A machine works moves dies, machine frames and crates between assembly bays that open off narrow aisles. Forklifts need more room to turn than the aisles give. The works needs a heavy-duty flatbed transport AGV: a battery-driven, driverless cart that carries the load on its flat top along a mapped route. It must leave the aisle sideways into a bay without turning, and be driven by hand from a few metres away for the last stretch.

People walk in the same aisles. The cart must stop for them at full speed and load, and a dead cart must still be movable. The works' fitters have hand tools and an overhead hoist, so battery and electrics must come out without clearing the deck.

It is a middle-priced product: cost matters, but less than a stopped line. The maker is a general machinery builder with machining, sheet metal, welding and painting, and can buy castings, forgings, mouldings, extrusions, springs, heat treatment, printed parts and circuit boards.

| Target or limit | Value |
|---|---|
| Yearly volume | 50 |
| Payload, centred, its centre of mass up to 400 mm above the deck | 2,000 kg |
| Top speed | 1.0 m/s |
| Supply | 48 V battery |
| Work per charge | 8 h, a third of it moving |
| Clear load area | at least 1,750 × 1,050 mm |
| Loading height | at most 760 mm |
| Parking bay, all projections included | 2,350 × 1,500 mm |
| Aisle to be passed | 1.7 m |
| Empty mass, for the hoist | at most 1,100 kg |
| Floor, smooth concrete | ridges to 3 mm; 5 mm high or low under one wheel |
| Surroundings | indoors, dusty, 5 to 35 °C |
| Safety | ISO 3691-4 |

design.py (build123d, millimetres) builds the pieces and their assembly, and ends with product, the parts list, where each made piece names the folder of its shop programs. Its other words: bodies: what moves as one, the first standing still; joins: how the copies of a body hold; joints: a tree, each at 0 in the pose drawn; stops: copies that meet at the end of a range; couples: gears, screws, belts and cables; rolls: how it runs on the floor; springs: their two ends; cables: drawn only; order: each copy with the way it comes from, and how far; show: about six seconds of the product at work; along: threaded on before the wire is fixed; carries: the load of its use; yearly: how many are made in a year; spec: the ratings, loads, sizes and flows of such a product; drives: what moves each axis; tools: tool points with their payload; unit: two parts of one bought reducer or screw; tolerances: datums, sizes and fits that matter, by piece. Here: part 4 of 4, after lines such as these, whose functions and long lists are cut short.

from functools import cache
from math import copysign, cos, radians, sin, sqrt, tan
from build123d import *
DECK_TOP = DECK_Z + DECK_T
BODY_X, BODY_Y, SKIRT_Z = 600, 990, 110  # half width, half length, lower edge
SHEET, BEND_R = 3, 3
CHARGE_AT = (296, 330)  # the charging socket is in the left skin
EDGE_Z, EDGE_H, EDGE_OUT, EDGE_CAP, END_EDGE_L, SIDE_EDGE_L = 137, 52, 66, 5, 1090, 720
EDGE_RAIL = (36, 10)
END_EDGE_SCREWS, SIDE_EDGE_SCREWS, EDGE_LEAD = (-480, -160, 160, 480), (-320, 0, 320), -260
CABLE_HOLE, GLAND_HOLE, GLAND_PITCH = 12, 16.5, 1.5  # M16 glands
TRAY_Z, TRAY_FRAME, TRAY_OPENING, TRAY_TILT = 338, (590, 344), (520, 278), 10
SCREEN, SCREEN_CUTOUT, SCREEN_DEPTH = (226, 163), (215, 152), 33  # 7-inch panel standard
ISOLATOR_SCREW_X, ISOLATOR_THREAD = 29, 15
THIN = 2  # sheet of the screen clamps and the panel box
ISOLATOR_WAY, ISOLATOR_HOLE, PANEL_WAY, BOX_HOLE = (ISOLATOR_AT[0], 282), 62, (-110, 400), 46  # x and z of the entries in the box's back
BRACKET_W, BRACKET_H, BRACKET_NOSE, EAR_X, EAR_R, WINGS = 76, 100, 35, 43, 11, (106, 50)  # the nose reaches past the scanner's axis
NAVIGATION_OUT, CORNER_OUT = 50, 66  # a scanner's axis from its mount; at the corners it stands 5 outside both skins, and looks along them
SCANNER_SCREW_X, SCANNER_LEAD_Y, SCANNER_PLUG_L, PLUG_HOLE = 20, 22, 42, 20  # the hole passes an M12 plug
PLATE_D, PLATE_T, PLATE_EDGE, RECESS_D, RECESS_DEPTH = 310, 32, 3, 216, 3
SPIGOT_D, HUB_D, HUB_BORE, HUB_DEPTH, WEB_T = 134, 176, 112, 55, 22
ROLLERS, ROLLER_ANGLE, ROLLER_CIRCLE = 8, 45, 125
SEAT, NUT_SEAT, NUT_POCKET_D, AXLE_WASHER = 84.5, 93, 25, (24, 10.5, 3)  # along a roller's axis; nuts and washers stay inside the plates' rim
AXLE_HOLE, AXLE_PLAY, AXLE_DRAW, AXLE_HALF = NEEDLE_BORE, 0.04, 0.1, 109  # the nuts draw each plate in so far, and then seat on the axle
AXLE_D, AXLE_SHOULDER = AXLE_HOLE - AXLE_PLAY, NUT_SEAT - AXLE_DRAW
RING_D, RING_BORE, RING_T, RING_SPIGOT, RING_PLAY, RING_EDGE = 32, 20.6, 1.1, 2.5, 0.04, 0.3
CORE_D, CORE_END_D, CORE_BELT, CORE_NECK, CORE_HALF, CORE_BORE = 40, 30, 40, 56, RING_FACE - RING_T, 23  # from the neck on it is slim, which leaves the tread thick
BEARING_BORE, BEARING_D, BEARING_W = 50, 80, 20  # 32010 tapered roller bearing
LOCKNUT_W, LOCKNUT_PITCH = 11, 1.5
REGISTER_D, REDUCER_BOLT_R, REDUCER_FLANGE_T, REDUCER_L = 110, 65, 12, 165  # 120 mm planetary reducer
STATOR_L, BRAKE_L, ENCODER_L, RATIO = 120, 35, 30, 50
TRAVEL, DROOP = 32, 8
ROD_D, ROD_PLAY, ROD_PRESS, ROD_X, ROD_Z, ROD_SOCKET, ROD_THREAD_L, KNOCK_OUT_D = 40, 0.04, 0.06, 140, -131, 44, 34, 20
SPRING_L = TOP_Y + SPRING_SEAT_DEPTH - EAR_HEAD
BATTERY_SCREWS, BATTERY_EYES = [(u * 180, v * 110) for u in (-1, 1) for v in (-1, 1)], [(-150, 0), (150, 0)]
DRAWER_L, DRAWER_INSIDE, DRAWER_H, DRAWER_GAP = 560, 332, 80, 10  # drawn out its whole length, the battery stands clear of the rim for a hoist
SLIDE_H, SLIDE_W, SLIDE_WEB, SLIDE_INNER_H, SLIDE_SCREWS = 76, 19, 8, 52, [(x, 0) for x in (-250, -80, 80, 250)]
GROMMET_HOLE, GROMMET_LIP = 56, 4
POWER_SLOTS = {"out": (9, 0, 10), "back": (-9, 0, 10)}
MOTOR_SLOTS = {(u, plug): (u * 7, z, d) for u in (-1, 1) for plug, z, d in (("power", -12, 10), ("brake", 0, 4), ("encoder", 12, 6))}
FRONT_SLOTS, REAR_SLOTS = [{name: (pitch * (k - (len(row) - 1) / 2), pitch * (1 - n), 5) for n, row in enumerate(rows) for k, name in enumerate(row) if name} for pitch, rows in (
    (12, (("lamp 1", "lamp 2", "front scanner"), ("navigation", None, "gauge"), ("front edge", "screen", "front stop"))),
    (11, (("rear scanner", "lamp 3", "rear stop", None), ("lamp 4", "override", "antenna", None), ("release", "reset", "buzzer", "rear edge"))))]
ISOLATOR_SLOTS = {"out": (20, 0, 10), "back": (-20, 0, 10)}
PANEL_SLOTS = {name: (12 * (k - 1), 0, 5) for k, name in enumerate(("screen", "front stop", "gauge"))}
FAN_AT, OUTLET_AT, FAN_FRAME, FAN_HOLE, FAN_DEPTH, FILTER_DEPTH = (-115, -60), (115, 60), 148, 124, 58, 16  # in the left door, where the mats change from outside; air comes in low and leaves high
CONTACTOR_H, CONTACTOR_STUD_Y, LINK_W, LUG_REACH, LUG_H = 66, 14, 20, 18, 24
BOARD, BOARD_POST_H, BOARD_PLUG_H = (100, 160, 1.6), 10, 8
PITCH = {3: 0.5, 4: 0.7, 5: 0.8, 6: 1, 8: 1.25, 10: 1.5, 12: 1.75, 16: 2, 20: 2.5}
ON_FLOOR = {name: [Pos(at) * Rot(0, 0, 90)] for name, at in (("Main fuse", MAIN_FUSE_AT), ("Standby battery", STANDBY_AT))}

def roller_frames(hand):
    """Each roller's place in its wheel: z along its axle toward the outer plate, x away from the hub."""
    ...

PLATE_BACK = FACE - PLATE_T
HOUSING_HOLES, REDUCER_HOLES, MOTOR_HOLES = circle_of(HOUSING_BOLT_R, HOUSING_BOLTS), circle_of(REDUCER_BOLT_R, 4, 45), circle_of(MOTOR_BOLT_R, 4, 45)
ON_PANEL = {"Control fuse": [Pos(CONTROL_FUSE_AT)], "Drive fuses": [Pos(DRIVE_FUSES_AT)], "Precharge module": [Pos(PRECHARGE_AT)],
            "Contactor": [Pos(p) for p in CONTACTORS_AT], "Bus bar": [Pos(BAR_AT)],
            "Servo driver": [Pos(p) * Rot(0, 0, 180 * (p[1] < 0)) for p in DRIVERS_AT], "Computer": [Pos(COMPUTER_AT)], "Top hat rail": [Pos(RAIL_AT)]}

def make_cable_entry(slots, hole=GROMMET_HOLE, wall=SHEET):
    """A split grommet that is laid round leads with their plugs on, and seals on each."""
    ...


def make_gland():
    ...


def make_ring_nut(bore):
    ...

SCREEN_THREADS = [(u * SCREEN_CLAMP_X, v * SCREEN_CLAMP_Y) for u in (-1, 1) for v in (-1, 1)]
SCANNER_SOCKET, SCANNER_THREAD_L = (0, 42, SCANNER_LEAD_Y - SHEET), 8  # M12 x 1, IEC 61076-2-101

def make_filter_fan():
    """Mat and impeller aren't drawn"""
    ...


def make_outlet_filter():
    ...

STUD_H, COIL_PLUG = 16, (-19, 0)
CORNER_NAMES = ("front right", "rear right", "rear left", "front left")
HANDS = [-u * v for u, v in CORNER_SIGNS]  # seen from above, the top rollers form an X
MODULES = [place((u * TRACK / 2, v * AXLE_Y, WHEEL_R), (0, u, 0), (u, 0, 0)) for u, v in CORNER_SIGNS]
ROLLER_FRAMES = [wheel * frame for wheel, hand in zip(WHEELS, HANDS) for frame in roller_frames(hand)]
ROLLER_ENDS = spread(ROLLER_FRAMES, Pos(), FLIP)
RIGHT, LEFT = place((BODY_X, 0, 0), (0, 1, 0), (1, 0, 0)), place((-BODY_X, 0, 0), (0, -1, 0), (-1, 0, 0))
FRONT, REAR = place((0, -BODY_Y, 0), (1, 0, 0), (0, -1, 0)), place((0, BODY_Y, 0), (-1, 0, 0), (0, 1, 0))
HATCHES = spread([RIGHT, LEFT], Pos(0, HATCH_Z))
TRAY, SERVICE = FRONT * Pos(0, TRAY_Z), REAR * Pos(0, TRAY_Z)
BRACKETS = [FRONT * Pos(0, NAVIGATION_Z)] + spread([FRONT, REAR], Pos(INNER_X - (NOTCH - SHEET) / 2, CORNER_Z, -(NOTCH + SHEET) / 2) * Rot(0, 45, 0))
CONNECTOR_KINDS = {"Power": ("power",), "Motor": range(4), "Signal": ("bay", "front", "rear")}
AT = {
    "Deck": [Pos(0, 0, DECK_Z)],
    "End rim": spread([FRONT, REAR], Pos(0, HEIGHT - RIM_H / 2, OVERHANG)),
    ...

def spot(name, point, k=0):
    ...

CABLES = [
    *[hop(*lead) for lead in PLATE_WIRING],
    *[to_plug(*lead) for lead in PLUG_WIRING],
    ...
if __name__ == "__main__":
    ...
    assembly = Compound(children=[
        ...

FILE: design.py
        *[at * make_cable_entry(POWER_SLOTS) for at in AT["Power entry"]],  # Power entry
        *[at * make_cable_entry(MOTOR_SLOTS) for at in AT["Motor entry"]],  # Motor entry
        *[at * make_cable_entry(FRONT_SLOTS) for at in AT["Front entry"]],  # Front entry
        *[at * make_cable_entry(REAR_SLOTS) for at in AT["Rear entry"]],  # Rear entry
        *[at * make_cable_entry(ISOLATOR_SLOTS, ISOLATOR_HOLE, THIN) for at in AT["Isolator entry"]],  # Isolator entry
        *[at * make_cable_entry(PANEL_SLOTS, BOX_HOLE, THIN) for at in AT["Panel entry"]],  # Panel entry
        *[at * make_filter_fan() for at in AT["Filter fan"]],  # Filter fan
        *[at * make_outlet_filter() for at in AT["Outlet filter"]],  # Outlet filter
        *[at * make_gland() for at in AT["Gland"]],  # Gland
        *[at * make_ring_nut(16) for at in AT["Gland nut"]],  # Gland nut
    ])


# ================================================================ the product
def each(name, k=0, of=1):
    """The names of a piece's copies; with k and of, the k-th of so many equal shares."""
    share = len(AT[name]) // of
    return [f"{name}-{k * share + n + 1}" for n in range(share)]


def one(name, k=0):
    return f"{name}-{k + 1}"


def heading(at, local=(0, 0, 1)):
    return [round(v, 6) for v in (at * Pos(local)).position - at.position]


def where(name):
    piece, _, number = name.rpartition("-")
    return AT[piece][int(number) - 1]


def put(names, travel, local=(0, 0, 1), frame=None):
    """Copies that come in along an axis of the first one (its z, unless another is named), or of frame."""
    names = [names] if isinstance(names, str) else names
    return {"put": names, "from": heading(where(names[0]) if frame is None else frame, local), "travel": travel}


def put_each(name, of, travel, local=(0, 0, 1)):
    return [put(each(name, k, of), travel, local) for k in range(of)]


def through_opening(names, face, travel):
    """Copies that are brought in by an end skin's service opening, across to their places, and on along their z."""
    steps = []
    for name in names:
        x, z, depth = (face.inverse() * where(name) * Pos(0, 0, travel)).position
        steps.append({"put": [name], "path": [heading(where(name), (0, 0, travel)), *[heading(face, move) for move in ((0, TRAY_Z - z, 0), (-x, 0, 0), (0, 0, 40 - depth))]]})
    return steps


def through_hatch(names, travel, drop=0):
    """Copies that are brought in by the hatch on their side, across to their places, and on along their z."""
    return [{"put": [name], "path": [heading(at, (0, 0, travel)), [0, -at.position.Y, -drop], [copysign(BODY_X + 120, at.position.X) - at.position.X, 0, 0]]} for name in names for at in [where(name)]]


def group(name, steps, frame, travel, local=(0, 0, 1)):
    return [{"group": name, "steps": steps}, put(f"@{name}", travel, local, frame)]


def plate_names(k):
    return each("Right hand plate" if HANDS[k] > 0 else "Left hand plate", k // 2, 2)


BACK, WORLD = (0, 0, -1), Pos()


def roller_steps(r):
    core = [{"put": [one("Roller core", r)]},
            put(one("Roller tread", r), 80, (1, 0, 0)),  # pressed round the core in the mould
            *[put(name, 30) for piece in ("Needle bearing", "Thrust ring") for name in each(piece, r, 32)]]
    washers = [{"put": [one("Thrust bearing", n), one("Roller seal", n)], "path": [heading(ROLLER_ENDS[n], (0, 0, -10)), heading(ROLLER_ENDS[n], (80, 0, 0))]} for n in (2 * r, 2 * r + 1)]
    return [*washers, *group(f"roller {r + 1}", core, ROLLER_FRAMES[r], 80, (1, 0, 0)), put(one("Roller axle", r), 230),
            *[put(name, 25) for piece in ("Axle washer", "Axle nut") for name in each(piece, r, 32)]]


def wheel_steps(k):
    steps = [{"put": [one("Hub", k)]}]
    for side, plate in enumerate(plate_names(k)):
        steps += [put(each("Plate dowel", 2 * k + side, 8), 30), put(plate, 40), put(each("Plate screw", 2 * k + side, 8), 50)]
    steps += [step for r in range(ROLLERS * k, ROLLERS * (k + 1)) for step in roller_steps(r)]
    return [*group(f"{CORNER_NAMES[k]} wheel", steps, MODULES[k], 200), put(one("Hub cap", k), 70), put(each("Hub screw", k, 4), 100)]


def module_steps(k):
    corner, module = CORNER_NAMES[k], MODULES[k]
    outer, inner = [put([one("Bearing cup", n), one("Bearing cone", n)], 50) for n in (2 * k, 2 * k + 1)]
    # A sleeve through the housing's open foot backs the outer cone while the shaft is pressed in.
    spindle = [{"put": [one("Bearing housing", k)]}, outer, put(one("Shaft seal", k), 15), put(one("Wheel shaft", k), 110), inner, put(one("Locknut", k), 25)]
    reducer = [{"put": [one(f"Reducer {part}", k) for part in ("case", "output", "input")]}, put(one("Key", k), 15, (1, 0, 0))]
    motor = [{"put": [one(f"Motor {part}", k) for part in ("stator", "rotor", "brake", "encoder")]}, put(one("Motor key", k), 10, (1, 0, 0))]
    # The housing floats in its register until the reducer's shaft has centred it.
    drive = [{"put": [one("Carrier", k)]}, *[put(name, 50) for piece in ("Guide bush", "Rod wiper", "Grease nipple") for name in each(piece, k, 4)],
             *group(f"{corner} spindle", spindle, module, 20), *group(f"{corner} reducer", reducer, module, 80, BACK), put(each("Reducer screw", k, 4), 35), put(each("Housing screw", k, 4), 30),
             *group(f"{corner} motor", motor, module, 45, BACK), put(each("Motor screw", k, 4), 30)]
    steps = [{"put": [one("Top plate", k)]}, put(each("Buffer", k, 4), 25), put(each("Guide rod", k, 4), 50, BACK), put(each("Module dowel", k, 4), 20),
             put(each("Spring", k, 4), 380, BACK), *group(f"{corner} drive", drive, WORLD, 300, BACK), put(each("Stop washer", k, 4), 50), put(each("Stop nut", k, 4), 45)]
    return [*group(f"{corner} module", steps, WORLD, 460, BACK), put(each("Module screw", k, 4), 80)]


SKINS = ("Right skin-1", "Left skin-1", "Front skin-1", "Rear skin-1")
FRAME_STEPS = [  # welded upside down on the deck, and milled while the pads are its highest faces
    {"put": ["Deck-1"]},
    *[step for k in range(2) for step in group(f"beam {k + 1}", [{"put": [one("Long beam", k)]}, *[put(cap, 20) for cap in each("Beam cap", k, 2)]], WORLD, 120, BACK)],
    put(each("Cross beam"), 120, BACK, WORLD),
    *[step for k in range(4) for step in group(f"pad {k + 1}", [{"put": [one("Drive pad", k)]}, put([*each("Post", k, 4), one("Lifting plate", k)], 20, frame=WORLD)], WORLD, 160, BACK)],
]
BODY_STEPS = [  # sheet that is stitched to the milled frame
    put([*each("Cable hanger"), *each("Cable bar"), "Plug panel-1"], 120, BACK, WORLD),
    *group("bay", [{"put": ["Bay-1"]}, put(each("Skid"), 20), put(each("Plate catch"), 30, frame=WORLD)], WORLD, 450, BACK),
    *[step for k, face in enumerate((RIGHT, LEFT)) for step in group(SKINS[k][:-2].lower(), [{"put": [SKINS[k]]}, put(one("Hatch seat", k), 20, BACK)], face, 60)],
    *[step for k, face in enumerate((FRONT, REAR)) for step in group(SKINS[k + 2][:-2].lower(), [{"put": [SKINS[k + 2]]}, put(each("Clinch nut", k, 2), 40)], face, 60)],
    *put_each("Corner plate", 2, 60, BACK), put(each("Bumper bar"), 30, BACK), put("Scanner mount-1", 20), *put_each("Hatch frame", 2, 20),
    *put_each("Side rim", 2, 20), *put_each("Middle rim", 2, 20), *put_each("End rim", 2, 20), put(each("Rim lug"), 40, frame=WORLD),
]
BAY_ENTRIES, BOX_ENTRIES = ("Power entry", "Motor entry", "Front entry", "Rear entry"), ("Isolator entry", "Panel entry")
SOCKETS, PLUGS = [[name for kind in CONNECTOR_KINDS for name in each(f"{kind} {half}")] for half in ("socket", "plug")]
FITTING_STEPS = [
    *put_each("Grommet", 3, 15), *[put(name, 15) for piece in BAY_ENTRIES for name in each(piece)], put(each("Gland"), 20), *through_hatch(each("Gland nut"), 60),
    *through_hatch(map(one, ON_FLOOR), 30), *through_hatch(each("Foot screw"), 160), *through_hatch(SOCKETS, 40, 40), put(each("Socket screw"), 15),
    put(["Charging socket-1", "Socket cap-1"], 70), {"put": ["Socket nut-1"], "path": [[80, 0, 0], [0, -CHARGE_AT[0], 0], [-200, 0, 0]]},
    *[put([one(f"{kind} edge rail", k), one(f"{kind} edge", k), *each(f"{kind} edge cap", k, 2)], 20) for kind in ("End", "Side") for k in range(2)],
    *through_opening(each("End edge screw", 0, 2), FRONT, 30), *through_opening(each("End edge screw", 1, 2), REAR, 30), *put_each("Side edge screw", 2, 20),
    *[put([one("Lamp base", k), one("Lamp lens", k)], 25) for k in range(4)], put("Antenna-1", 25), *through_opening(each("Stem nut")[:2], FRONT, 40), *through_opening(each("Stem nut")[2:], REAR, 40),
    put(["Stop switch-2", "Stop head-2"], 50), put("Buzzer-1", 50), put(["Push switch-1", "Reset cap-1"], 50), put(["Push switch-2", "Release cap-1"], 50), put(["Key switch-1", "Override key-1"], 50),
    *through_opening(each("Button nut")[1:], REAR, 60),
    *[step for k, (bracket, kind, n) in enumerate((("Navigation bracket-1", "Navigation", 0), ("Corner bracket-1", "Safety", 0), ("Corner bracket-2", "Safety", 1))) for step in
      group(f"scanner {k + 1}", [{"put": [bracket]}, put([one(f"{kind} scanner", n), one(f"{kind} window", n)], 110, frame=BRACKETS[k]), put(each("Scanner screw", k, 3), 15),
                                 put(one("Scanner plug", k), 50)], BRACKETS[k], 80)],
    put(each("Bracket screw", 0, 2), 12), *[put(each("Bracket screw", k, 4), 12) for k in (2, 3)],
]
RAIL_UNITS = ("Safety controller", "Brake relay", "Radio receiver", "Converter")
TRAY_STEPS = [{"put": ["Battery tray-1"]}, *[step for k in range(2) for step in (put([one("Slide runner", k), one("Slide rail", k)], 20), put(each("Slide screw", k, 4), 20))],
              put("Battery-1", 100), put(each("Battery screw"), 30)]
DRAWER_STEPS = [{"put": ["Drawer frame-1"]}, put(each("Frame nut"), 15), *group("battery", TRAY_STEPS, WORLD, 110), *[put(each("Slide screw", k, 4), 20) for k in (2, 3)]]
BOX_STEPS = [{"put": ["Panel box-1"]}, put("Box side-1", 20, BACK), put("Box side-2", 20), put([one(name) for name in BOX_ENTRIES], 15)]
DOOR_NAMES, FILTERS = ("Hatch door-1", "Vent door-1"), ["Filter fan-1", "Outlet filter-1"]
ELECTRICAL_STEPS = [
    *group("electrics", [{"put": ["Electrical plate-1"]}, *[put(each(name), 20) for name in ON_PANEL],
                         put(each("Unit screw"), 20), put(each("Rail screw"), 20), *[put(one(name), 20) for name in RAIL_UNITS], put("Contactor link-1", 20), put(each("Cable lug"), 20),
                         put(each("Stud nut"), 20), put(each("Board post"), 15), put("Controller board-1", 15), put(each("Board screw"), 15)], WORLD, 640, (-1, 0, 0)),
    put(each("Panel screw"), 20), *through_hatch(PLUGS, 60, 40),
    *group("control tray", [{"put": ["Tray frame-1"]}, put(each("Tray cheek"), 20, BACK, TRAY), put("Tray panel-1", 60, BACK, TRAY), put(["Screen case-1", "Screen gasket-1", "Screen glass-1", "Screen display-1"], 50),
                            put(each("Screen clamp"), 40, BACK), put(each("Screen screw"), 15), put("Gauge-1", 50), put("Gauge nut-1", 50), put(["Stop switch-1", "Stop head-1"], 50),
                            put("Button nut-1", 50), put("Isolator-1", 45, BACK), put(each("Isolator screw"), 25), put("Isolator knob-1", 25),
                            put(each("Box seal"), 100), *group("panel box", BOX_STEPS, TRAY, 130, BACK), *put_each("Box screw", 2, 15)], TRAY, 180),
    put(each("Tray screw"), 20), put("Service cover-1", 20), put(each("Cover screw"), 20),
    *group("battery drawer", DRAWER_STEPS, WORLD, 660, (1, 0, 0)), put(each("Floor screw"), 20),
    *[step for k, door in enumerate(DOOR_NAMES) for step in
      group(f"door {k + 1}", [{"put": [door]}, *[put(each(name, k, 2), 20, BACK) for name in ("Door rib", "Hatch gasket", "Gasket stop")], *[put(FILTERS, 80)] * k], HATCHES[k], 80)],
    *put_each("Hatch screw", 2, 20),
    put(["Remote case-1", "Remote guard-1", *each("Joystick"), "Remote stop-1", "Remote strap-1"], 50),
]

WELDS = [  # MAG; fillets on the frame, stitches on the skins
    *[(name, "Deck-1") for piece in ("Long beam", "Cross beam", "End rim", "Side rim", "Middle rim") for name in each(piece)],
    *[(cross, beam) for cross in each("Cross beam") for beam in each("Long beam")], *[(one("Beam cap", k), one("Long beam", k // 2)) for k in range(4)],
    *[pair for k in range(4) for name in (*each("Post", k, 4), one("Lifting plate", k)) for pair in ((name, one("Long beam", k // 2)), (name, one("Drive pad", k)))],
    *zip(each("Cable hanger"), ("Cross beam-1", "Cross beam-1", "Cross beam-5")),
    *[("Bay-1", name) for name in ("Deck-1", *each("Long beam"), *each("Skid"), *each("Plate catch"), *each("Hatch seat"))],  # the bay's seams are sealed
    ("Plug panel-1", "Long beam-2"), *[(bar, beam) for bar in each("Cable bar") for beam in each("Long beam")], *zip(each("Hatch seat"), SKINS), *zip(each("Door rib"), DOOR_NAMES),
    *[(skin, "Deck-1") for skin in SKINS], *[(side, name) for side in SKINS[:2] for name in ("Bay-1", *SKINS[2:])],
    *[(one("Lifting plate", k), SKINS[k // 2]) for k in range(4)],
    *[(one("Corner plate", k), SKINS[k + n]) for k in range(2) for n in (0, 2)], ("Scanner mount-1", "Front skin-1"), ("Scanner mount-1", "Deck-1"), *zip(each("Hatch frame"), SKINS),
    *[(one("Rim lug", k), one("Middle rim", k // 4)) for k in range(8)],
    *[(cheek, name) for cheek in each("Tray cheek") for name in ("Tray frame-1", "Tray panel-1")], ("Tray panel-1", "Tray frame-1"),
    *[(side, "Panel box-1") for side in each("Box side")],
    *[(bar, skin) for bar, end in zip(each("Bumper bar"), SKINS[2:]) for skin in (end, *SKINS[:2])],
]
PRESSED = [
    *[(one("Clinch nut", k), SKINS[2 + k // 4]) for k in range(8)], *[(nut, "Drawer frame-1") for nut in each("Frame nut")],
    *[(one("Needle bearing", k), one("Roller core", k // 2)) for k in range(64)],
    *[(one("Plate dowel", k), one("Hub", k // 4)) for k in range(16)],
    *[(one(piece, k), one(seat, k // 2)) for piece, seat in (("Bearing cup", "Bearing housing"), ("Bearing cone", "Wheel shaft"), ("Module dowel", "Top plate"), ("Guide rod", "Top plate")) for k in range(8)],
    *zip(each("Shaft seal"), each("Bearing housing")), *[(one("Guide bush", k), one("Carrier", k // 4)) for k in range(16)], *zip(each("Rod wiper"), each("Guide bush")),
]
JOINS = [
    *[[*pair, "weld"] for pair in WELDS], *[[*pair, "press"] for pair in PRESSED],
    *[[tread, core, "overmould"] for tread, core in zip(each("Roller tread"), each("Roller core"))],
    *[[one("Thrust bearing", n), plate_names(n // (2 * ROLLERS))[n % 2], "glue"] for n in range(64)],  # retaining compound
    *[[one("Thrust ring", n), one("Roller core", n // 2), "glue"] for n in range(64)],  # retaining compound
    *[[grommet, hanger, "snap"] for grommet, hanger in zip(each("Grommet"), each("Cable hanger"))],
    *[[name, wall, "snap"] for pieces, wall in ((BAY_ENTRIES, "Bay-1"), (BOX_ENTRIES, "Panel box-1")) for piece in pieces for name in each(piece)],
    *[[name, "Vent door-1", "snap"] for name in FILTERS], *[[plug, socket, "snap"] for plug, socket in zip(PLUGS, SOCKETS)],
    *[[one(name, k), DOOR_NAMES[k // share], "glue"] for name, share in (("Hatch gasket", 1), ("Gasket stop", 4)) for k in range(2 * share)],
    *[[seal, "Tray frame-1", "glue"] for seal in each("Box seal")],
    *[[one(name), "Top hat rail-1", "snap"] for name in RAIL_UNITS],
    ["Remote case-1", "Deck-1", "rests"],
]

ON_CARRIER = ("Carrier", "Guide bush", "Rod wiper", "Grease nipple", "Bearing housing", "Housing screw", "Bearing cup", "Shaft seal", "Reducer case", "Reducer screw", "Motor stator", "Motor brake", "Motor encoder", "Motor screw")
ON_WHEEL = ("Hub", "Plate screw", "Plate dowel", "Hub cap", "Hub screw", "Roller axle", "Thrust bearing", "Roller seal", "Axle washer", "Axle nut", "Wheel shaft", "Bearing cone", "Locknut", "Key", "Reducer output")
BODIES, JOINTS = {"chassis": ["Deck-1"]}, []
for k, corner in enumerate(CORNER_NAMES):
    axis = {"at": list(MODULES[k].position), "axis": [1, 0, 0]}
    BODIES[f"{corner} carrier"] = [name for piece in ON_CARRIER for name in each(piece, k, 4)]
    BODIES[f"{corner} wheel"] = plate_names(k) + [name for piece in ON_WHEEL for name in each(piece, k, 4)]
    BODIES[f"{corner} rotor"] = [one("Motor rotor", k), one("Motor key", k), one("Reducer input", k)]
    JOINTS += [{"name": f"{corner} suspension", "type": "slide", "on": "chassis", "moves": f"{corner} carrier", "at": list(spot("Carrier", (0, 0, ROD_Z), k)), "axis": [0, 0, 1], "range": [-DROOP, TRAVEL]},
               {"name": f"{corner} wheel", "type": "hinge", "on": f"{corner} carrier", "moves": f"{corner} wheel", **axis},
               {"name": f"{corner} rotor", "type": "hinge", "on": f"{corner} carrier", "moves": f"{corner} rotor", **axis}]
    for n in range(ROLLERS):
        r, roller = ROLLERS * k + n, f"{corner} roller {n + 1}"
        BODIES[roller] = [one("Roller core", r), one("Roller tread", r), *each("Needle bearing", r, 32), *each("Thrust ring", r, 32)]
        JOINTS.append({"name": roller, "type": "hinge", "on": f"{corner} wheel", "moves": roller, "at": list(ROLLER_FRAMES[r].position), "axis": heading(ROLLER_FRAMES[r])})


def made(material, finish, *names):
    return {name: {"folder": name.lower().replace(" ", "_"), "material": material, "finish": finish} for name in names}


def standard(finish, **sizes):
    return {name.replace("_", " "): {"bought": size, "finish": finish} for name, size in sizes.items()}


def bought(what, finish, grams, material="steel", threads=()):
    return {"bought": what, "finish": finish, "material": material, "grams": grams} | ({"threads": list(threads)} if threads else {})


def thread(d, places, z0, z1, male=False, pitch=None):
    return [{"male": male, "d": d, "pitch": pitch or PITCH[d], "from": [x, y, z0], "to": [x, y, z1]} for x, y in places]


YELLOW, BLACK, ORANGE, RED, GREY = "#f0c814 paint", "#1c1c1e plastic", "#f04818 plastic", "#c81824 plastic", "#8a8d92 plastic"
MIDDLE, SCANNER_THREADS = [(0, 0)], thread(4, [(-SCANNER_SCREW_X, 0), (SCANNER_SCREW_X, 0)], 0, 10)
SCANNER_THREADS.append({"male": True, "d": 12, "pitch": 1, "from": list(SCANNER_SOCKET), "to": list(Vector(SCANNER_SOCKET) + Vector(0, SCANNER_THREAD_L, 0))})
MOTOR = "servo motor 48 V 1000 W 3000 rpm, 80 flange, with 24 V 4 N m spring brake and sine-cosine safety encoder"
REDUCER = "planetary reducer 120, two stages 50:1, 260 N m rated and 520 N m peak"
TAPER_BEARING, TOUCH_SCREEN, STOP_BUTTON = "tapered roller bearing 32010, 50 x 80 x 20", "touch screen 7 inch 24 V 5 W", "emergency stop button 22 mm, two NC contacts, 24 V 3 A"
CHARGING = "touch-proof charging socket 150 A, two poles and two pilot contacts, with a captive cap"
SLIDE = f"full-extension telescopic slide {SLIDE_H} x {SLIDE_W} x {DRAWER_L}, 200 kg a pair, with end stops, locking shut and drawn out"
LAMP, REMOTE_CONTROL = "LED warning lamp 24 V 2 W", "joystick radio remote control with neck strap and its own battery"
PUSH_BUTTON, KEY_SWITCH = "push button 22 mm, IP65, two NO contacts, 24 V 3 A", "key switch 22 mm, IP65, spring return, two NO contacts, 24 V 3 A"
CONNECTOR_POLES = {"Power": "two poles 175 A", "Motor": "four poles 50 A, with brake and screened encoder poles", "Signal": "64 poles 5 A, with screened and coaxial inserts"}
NAVIGATOR, GUARD_SCANNER = "navigation laser scanner 270 degrees, 24 V 5 W", "safety laser scanner 270 degrees, 32 switched pairs of protective and warning field, 24 V 4 W"
END_EDGE, SIDE_EDGE = [f"safety edge 52 x 66 x {length} on an aluminium rail, 24 V" for length in (END_EDGE_L, SIDE_EDGE_L)]

PIECES = {
    **made("mild steel S235", YELLOW, "Deck", "End rim", "Side rim", "Middle rim", "Rim lug", "Beam cap", "Bay", "Skid", "Plate catch", "Bumper bar", "Cable hanger",
           "Right skin", "Left skin", "Front skin", "Rear skin", "Scanner mount", "Corner plate", "Hatch frame", "Hatch door", "Tray frame", "Tray panel", "Tray cheek", "Panel box", "Box side",
           "Hatch seat", "Vent door", "Door rib", "Service cover", "Plug panel", "Cable bar"),
    **made("mild steel S235", "dark grey paint", "Battery tray", "Drawer frame"),
    **made("structural steel S355", YELLOW, "Long beam", "Cross beam", "Post", "Drive pad", "Lifting plate"),
    **made("structural steel S355", "dark grey paint", "Top plate", "Carrier"),
    **made("structural steel S355", "black paint", "Navigation bracket", "Corner bracket"),
    **made("steel DC01", "zinc steel", "Screen clamp"),
    **made("mild steel S235", "zinc steel", "Stop washer", "Hub cap"),
    **made("structural steel S355", "zinc steel", "Axle washer"),
    **made("structural steel S355", "steel", "Roller core"),
    **made("stainless steel 420", "steel", "Thrust ring"),
    **made("foam", "black foam", "Hatch gasket"),  # self-adhesive closed-cell EPDM
    **made("aluminium 6061-T6", "aluminium", "Right hand plate", "Left hand plate", "Hub", "Electrical plate"),
    **made("rubber", "#8f887a rubber", "Roller tread"),  # polyurethane elastomer of 98 Shore A (55 D, modulus 100 to 140 MPa), cured on the core
    **made("hardened shaft steel", "chrome", "Guide rod"),
    **made("hardened shaft steel", "blackened steel", "Roller axle"),
    **made("alloy steel 42CrMo4", "blackened steel", "Wheel shaft"),
    **made("cast iron", "dark grey paint", "Bearing housing"),
    **made("phosphor bronze", "bronze", "Guide bush"),
    **made("spring steel", "#a02820 paint", "Spring"),
    **made("copper", "copper", "Contactor link"),
    **made("FR4", "green plastic", "Controller board"),
    # Screws in the running gear and under the battery are set with thread locker.
    **standard("zinc steel", Hatch_screw="ISO7380 M6x16", Clinch_nut="CLINCH M6", Tray_screw="ISO4762 M6x12", Screen_screw="ISO4762 M4x10", Isolator_screw="ISO7380 M5x16", Stem_nut="ISO4035 M16",
               Bracket_screw="ISO7380 M5x8", Scanner_screw="ISO4762 M4x10", End_edge_screw="ISO4762 M5x12", Side_edge_screw="ISO4762 M5x12", Plate_screw="ISO4762 M8x35", Axle_nut="ISO7040 M10",
               Stop_nut="ISO7040 M20", Frame_nut="CLINCH M6", Slide_screw="ISO7380 M6x10", Battery_screw="ISO4762 M8x16", Panel_screw="ISO4762 M6x12", Floor_screw="ISO4762 M6x12", Unit_screw="ISO4762 M4x10",
               Rail_screw="ISO4762 M4x8", Stud_nut="ISO4032 M8", Board_screw="ISO4762 M3x6", Cover_screw="ISO4762 M6x12", Box_screw="ISO7380 M5x8", Foot_screw="ISO4762 M4x8", Socket_screw="ISO4762 M4x8"),
    **standard("blackened steel", Hub_screw="ISO4762 M10x40", Housing_screw="ISO4762 M8x20", Reducer_screw="ISO4762 M8x25", Motor_screw="ISO4762 M6x20", Module_screw="ISO4762 M16x70"),
    **standard("steel", Plate_dowel="ISO2338 8x24", Module_dowel="ISO2338 12x32"),
    "Needle bearing": bought("sealed needle roller bearing HK2020-2RS, 20 x 26 x 20, greased for life", "steel", 27),
    "Thrust bearing": bought("oil-filled sintered bronze thrust washer 20 x 27 x 2, thickness within 0.05", "bronze", 4, "bronze"),
    "Roller seal": {"bought": "ORING 28x2", "finish": "black rubber", "material": "rubber NBR"},
    "Gasket stop": bought("spacer sleeve 6.4 x 12 x 4", "zinc steel", 3),
    "Box seal": bought("self-adhesive closed-cell EPDM foam tape 8 x 4.5", "black foam", 3, "foam"),
    "Rod wiper": bought("rod wiper 40 x 47 x 4 in a steel case", "black rubber", 6, "rubber NBR"),
    "Grease nipple": bought("grease nipple DIN 71412 C M6, 90 degrees", "zinc steel", 8, threads=thread(6, MIDDLE, 0, -6, True)),
    "Bearing cone": bought(TAPER_BEARING, "steel", 240),
    "Bearing cup": bought(TAPER_BEARING, "steel", 130),
    "Shaft seal": bought("radial shaft seal 60 x 80 x 8", "black rubber", 25, "rubber NBR"),
    "Locknut": bought("self-locking bearing nut M50x1.5", "steel", 140, threads=thread(BEARING_BORE, MIDDLE, 0, LOCKNUT_W, pitch=LOCKNUT_PITCH)),
    "Key": bought("parallel key DIN 6885 A 10 x 8 x 40", "steel", 24),
    "Motor key": bought("parallel key DIN 6885 A 6 x 6 x 22", "steel", 6),
    "Cable lug": bought("tubular cable lug 25 mm2 for M8", "copper", 15, "copper"),
    "Buffer": bought("polyurethane buffer 20 x 25 with M6 stud", "#c8a050 plastic", 20, "polyurethane", thread(6, MIDDLE, 0, -18, True)),
    "Reducer case": bought(REDUCER, "aluminium", 5200, threads=thread(6, MOTOR_HOLES, -REDUCER_L, 15 - REDUCER_L)),
    "Reducer output": bought(REDUCER, "steel", 3000),
    "Reducer input": bought(REDUCER, "steel", 400),
    "Motor stator": bought(MOTOR, "black paint", 2300),
    "Motor rotor": bought(MOTOR, "steel", 1100),
    "Motor brake": bought(MOTOR, "dark grey paint", 800),
    "Motor encoder": bought(MOTOR, BLACK, 200, "plastic"),
    "Screen case": bought(TOUCH_SCREEN, "#b8bcc2 plastic", 650, "plastic", thread(4, SCREEN_THREADS, -SCREEN_DEPTH, 10 - SCREEN_DEPTH)),
    "Screen gasket": bought(TOUCH_SCREEN, "black foam", 2, "foam"),
    "Screen glass": bought(TOUCH_SCREEN, "#555b64 plastic", 40, "plastic"),
    "Screen display": bought(TOUCH_SCREEN, "#76767a plastic", 80, "plastic"),
    "Gauge": bought("battery gauge 52 mm, 48 V", BLACK, 90, "plastic", thread(52, MIDDLE, 0, -45, True, 1.5)),
    "Gauge nut": bought("ring nut M52x1.5", BLACK, 8, "plastic", thread(52, MIDDLE, 0, 7, pitch=1.5)),
    "Stop switch": bought(STOP_BUTTON, "steel", 45, "plastic", thread(22, MIDDLE, 0, -45, True, 1)),
    "Stop head": bought(STOP_BUTTON, RED, 15, "plastic"),
    "Buzzer": bought("buzzer 22 mm, 24 V 1 W", BLACK, 25, "plastic", thread(22, MIDDLE, 0, -45, True, 1)),
    "Push switch": bought(PUSH_BUTTON, "steel", 40, "plastic", thread(22, MIDDLE, 0, -45, True, 1)),
    "Reset cap": bought(PUSH_BUTTON, "#2060c0 plastic", 2, "plastic"),
    "Release cap": bought(PUSH_BUTTON, "white plastic", 2, "plastic"),
    "Key switch": bought(KEY_SWITCH, "steel", 70, "plastic", thread(22, MIDDLE, 0, -45, True, 1)),
    "Override key": bought(KEY_SWITCH, "steel", 10),
    "Button nut": bought("ring nut M22x1", BLACK, 3, "plastic", thread(22, MIDDLE, 0, 7, pitch=1)),
    "Isolator": bought("battery isolator switch 80 V 250 A", BLACK, 480, "plastic",
                       thread(5, [(-ISOLATOR_SCREW_X, 0), (ISOLATOR_SCREW_X, 0)], -SHEET, -SHEET - ISOLATOR_THREAD) + thread(8, MIDDLE, 20, 36, True)),
    "Isolator knob": bought("mushroom knob 57 mm, M8", RED, 50, "plastic", thread(8, MIDDLE, 20, 38)),
    "Lamp base": bought(LAMP, BLACK, 60, "plastic", thread(16, MIDDLE, 0, -18, True)),
    "Lamp lens": bought(LAMP, "#b80c14 plastic", 50, "plastic"),
    "Antenna": bought("puck antenna 433 MHz", BLACK, 60, "plastic", thread(16, MIDDLE, 0, -18, True)),
    "Navigation scanner": bought(NAVIGATOR, "black paint", 220, "aluminium", SCANNER_THREADS),
    "Navigation window": bought(NAVIGATOR, "#14404c plastic", 80, "plastic"),

    "Safety scanner": bought(GUARD_SCANNER, "#2a2a2e paint", 240, "aluminium", SCANNER_THREADS),
    "Safety window": bought(GUARD_SCANNER, BLACK, 80, "plastic"),
    "Scanner plug": bought("coded M12 plug, IP67, moulded on its lead", BLACK, 15, "plastic", thread(12, MIDDLE, 0, SCANNER_THREAD_L + 2, pitch=1)),
    "End edge": bought(END_EDGE, "#38383a rubber", 1500, "rubber EPDM"),
    "End edge rail": bought(END_EDGE, "aluminium", 600, "aluminium", thread(5, [(x, 0) for x in END_EDGE_SCREWS], 0, EDGE_RAIL[1])),
    "End edge cap": bought(END_EDGE, "#28282a rubber", 15, "rubber EPDM"),
    "Side edge": bought(SIDE_EDGE, "#38383a rubber", 1000, "rubber EPDM"),
    "Side edge rail": bought(SIDE_EDGE, "aluminium", 400, "aluminium", thread(5, [(x, 0) for x in SIDE_EDGE_SCREWS], 0, EDGE_RAIL[1])),
    "Side edge cap": bought(SIDE_EDGE, "#28282a rubber", 15, "rubber EPDM"),
    "Remote case": bought(REMOTE_CONTROL, ORANGE, 800, "plastic"),
    "Remote guard": bought(REMOTE_CONTROL, ORANGE, 300, "plastic"),
    "Joystick": bought(REMOTE_CONTROL, BLACK, 90, "plastic"),
    "Remote stop": bought(REMOTE_CONTROL, RED, 15, "plastic"),
    "Remote strap": bought(REMOTE_CONTROL, "black fabric", 70, "webbing"),
    "Battery": bought("lithium iron phosphate battery 51.2 V 150 Ah, with fuse, BMS protection, thermistors and a switched charge port", "#30486c paint", 78000, threads=thread(8, BATTERY_SCREWS, 0, 16)),
    "Slide rail": bought(SLIDE, "zinc steel", 1900, threads=thread(6, SLIDE_SCREWS, SLIDE_W, SLIDE_W - SLIDE_WEB)),
    "Slide runner": bought(SLIDE, "zinc steel", 700, threads=thread(6, SLIDE_SCREWS, 0, SLIDE_WEB)),
    "Main fuse": bought("fuse 150 A 80 V in its holder", BLACK, 200, "plastic"),
    "Standby battery": bought("standby battery 24 V 1.3 Ah, sealed lead-acid, with float charger and 4 A fuse", GREY, 1500, "plastic"),
    **{f"{kind} {half}": bought(f"coded, latching, touch-proof {half}, {poles}", GREY, 120, "plastic") for kind, poles in CONNECTOR_POLES.items() for half in ("socket", "plug")},
    "Drive fuses": bought("covered fuse block 80 V with four 40 A slow fuses and one 5 A fuse", BLACK, 350, "plastic"),
    "Precharge module": bought("precharge module 48 V: relay and 100 ohm resistor", GREY, 150, "plastic"),
    "Contactor": bought("contactor 200 A with mirror contact, 24 V coil with suppressor", BLACK, 430, "plastic",
                        thread(8, [(0, -CONTACTOR_STUD_Y), (0, CONTACTOR_STUD_Y)], CONTACTOR_H, CONTACTOR_H + STUD_H, True)),
    "Bus bar": bought("bus bar 250 A, eight studs on an insulating base", "copper", 400, "copper"),
    "Servo driver": bought("servo driver 48 V 30 A, 90 A peak, with CAN, quick-stop input and safe torque off", "dark grey paint", 850, "aluminium"),
    "Computer": bought("fanless navigation computer 24 V 20 W", "aluminium", 900, "aluminium"),
    "Charging socket": bought(CHARGING, BLACK, 200, "plastic", thread(52, MIDDLE, 0, -60, True, 1.5)),
    "Socket cap": bought(CHARGING, "black rubber", 15, "rubber EPDM"),
    "Socket nut": bought("ring nut M52x1.5", BLACK, 8, "plastic", thread(52, MIDDLE, 0, 7, pitch=1.5)),
    "Top hat rail": bought("top hat rail IEC 60715, 35 x 7.5 x 240", "zinc steel", 80),
    "Safety controller": bought("programmable two-channel safety controller 24 V 8 W, with four encoder inputs, scanner field switching, delayed outputs and CAN", "#e8c820 plastic", 450, "plastic"),
    "Brake relay": bought("two-channel force-guided safety relay 24 V 6 A, with feedback contact, four fused brake outputs and a change-over to a release supply", "#e8c820 plastic", 320, "plastic"),
    "Radio receiver": bought("radio receiver 24 V 3 W with CAN and stop relay", ORANGE, 250, "plastic"),
    "Converter": bought("DC converter 48 V to 24 V 240 W", "aluminium", 750, "aluminium"),
    "Control fuse": bought("fuse 10 A 80 V in a holder with an M8 input stud", GREY, 90, "plastic"),
    "Board post": bought("hexagon spacer M3 x 10, male and female", "brass", 2, "brass", thread(3, MIDDLE, 0, -6, True) + thread(3, MIDDLE, BOARD_POST_H, BOARD_POST_H - 6)),
    "Grommet": bought("rubber grommet for a 56 mm hole", "black rubber", 8, "rubber EPDM"),
    **{name: bought(f"split cable entry grommet IP65 for {len(slots)} cables, {hole} mm hole", "black rubber", 20, "rubber EPDM") for name, slots, hole in (
        ("Power entry", POWER_SLOTS, GROMMET_HOLE), ("Motor entry", MOTOR_SLOTS, GROMMET_HOLE), ("Front entry", FRONT_SLOTS, GROMMET_HOLE), ("Rear entry", REAR_SLOTS, GROMMET_HOLE),
        ("Isolator entry", ISOLATOR_SLOTS, ISOLATOR_HOLE), ("Panel entry", PANEL_SLOTS, BOX_HOLE))},
    "Filter fan": bought("filter fan 24 V 6 W, 55 m3/h, IP54, with finger guard, for a 124 mm cut-out", GREY, 450, "plastic"),  # carries 200 W off at 11 degrees' rise
    "Outlet filter": bought("outlet filter IP54, for a 124 mm cut-out", GREY, 150, "plastic"),
    "Gland": bought("cable gland M16x1.5", BLACK, 6, "plastic", thread(16, MIDDLE, 0, -10, True, GLAND_PITCH)),
    "Gland nut": bought("ring nut M16x1.5", BLACK, 2, "plastic", thread(16, MIDDLE, 0, 7, pitch=GLAND_PITCH)),
}


def held_length(radius, z0, z1, band):
    return {"datums": [[radius, 0, z0]], "features": [{"at": [radius, 0, z1], "place": band}]}


def held_seats(hand):
    """A wheel plate's seats for thrust washers and nuts, from its back and its bore."""
    return {"datums": [[HUB_D / 2 - 1, 0, PLATE_BACK], [SPIGOT_D / 2, 0, PLATE_BACK + PLATE_T / 2]],
            "features": [{"at": list((frame * Pos(-AXLE_HOLE / 2 - 1, 0, z)).position), "place": 0.04} for frame in roller_frames(hand) for z in (SEAT, NUT_SEAT)]}


TOLERANCES = {  # the lengths that set a roller's end play
    "Roller core": held_length(CORE_END_D / 2 - 1, -CORE_HALF, CORE_HALF, 0.05),
    "Roller axle": held_length(AXLE_D / 2 - 2, -AXLE_SHOULDER, AXLE_SHOULDER, 0.05),
    "Thrust ring": held_length(CORE_END_D / 2 - 1, 0, RING_T, 0.02),
    "Right hand plate": held_seats(1),
    "Left hand plate": held_seats(-1),
}

PAYLOAD = 2000
WHEEL_JOINTS = [f"{corner} wheel" for corner in CORNER_NAMES]

product = {
    "name": "Heavy-duty flatbed transport AGV on four Mecanum wheels",
    "yearly": 50,
    "pieces": PIECES,
    "bodies": BODIES,
    "joins": JOINS,
    "joints": JOINTS,
    "stops": [{"joint": f"{corner} suspension", "at": at, "between": pair} for k, corner in enumerate(CORNER_NAMES)
              for at, pair in ((TRAVEL, [one("Carrier", k), one("Buffer", 2 * k)]), (-DROOP, [one("Guide bush", 4 * k + 1), one("Stop washer", 2 * k)]))],
    "couples": [{"follows": f"{corner} rotor", "drive": f"{corner} wheel", "ratio": RATIO, "between": [one("Reducer input", k), one("Reducer output", k)], "unit": True}
                for k, corner in enumerate(CORNER_NAMES)],
    "springs": [{"copy": one("Spring", k), "from": ["chassis", list(spot("Spring", (0, 0, SPRING_L), k))], "to": [f"{CORNER_NAMES[k // 2]} carrier", list(spot("Spring", (0, 0, 0), k))]} for k in range(8)],
    # 3.2 N m x 50 x 0.9; 3000 rpm / 50 gives 1.0 m/s
    "drives": [{"joint": joint, "by": [one("Motor stator", k), one("Motor rotor", k)], "rated": 140, "peak": 280, "speed": 360, "brake": True} for k, joint in enumerate(WHEEL_JOINTS)],
    "rolls": {"along": [0, -1, 0], "wheels": [[joint, *each("Roller tread", k, 4)] for k, joint in enumerate(WHEEL_JOINTS)]},
    "tools": [{"on": "Deck-1", "at": [0, 0, DECK_TOP], "payload_kg": PAYLOAD}],
    "carries": [{"on": ["Deck-1"], "newtons": PAYLOAD * 9.81}],
    "tolerances": TOLERANCES,
    "cables": CABLES,
    "order": [*FRAME_STEPS, *BODY_STEPS, *FITTING_STEPS, *[step for k in range(4) for step in module_steps(k)], *[step for k in range(4) for step in wheel_steps(k)], *ELECTRICAL_STEPS],
    "show": [{"light": True, "seconds": 0.4}, {"move": {"roll": 1000}, "seconds": 2},
             *[{"move": {f"{corner} suspension": 15 * (hand == side) for corner, hand in zip(CORNER_NAMES, HANDS)}, "seconds": 0.4} for side in (1, -1)],
             *[{"move": {f"{corner} suspension": lift for corner in CORNER_NAMES}, "seconds": 0.4} for lift in (27, 0)],
             {"move": {"roll": -300}, "seconds": 2.4}],
    "spec": {"grams": 850000, "size": [2 * BODY_Y + NAVIGATION_OUT + BRACKET_NOSE + EDGE_OUT, 2 * (BODY_X + EDGE_OUT), None], "volts": 48, "run_hours": 8,
             "flows": [{"of": "air", "in": list(spot("Filter fan", (0, 0, -FILTER_DEPTH / 2))), "out": list(spot("Outlet filter", (0, 0, -FILTER_DEPTH / 2)))}]},
}
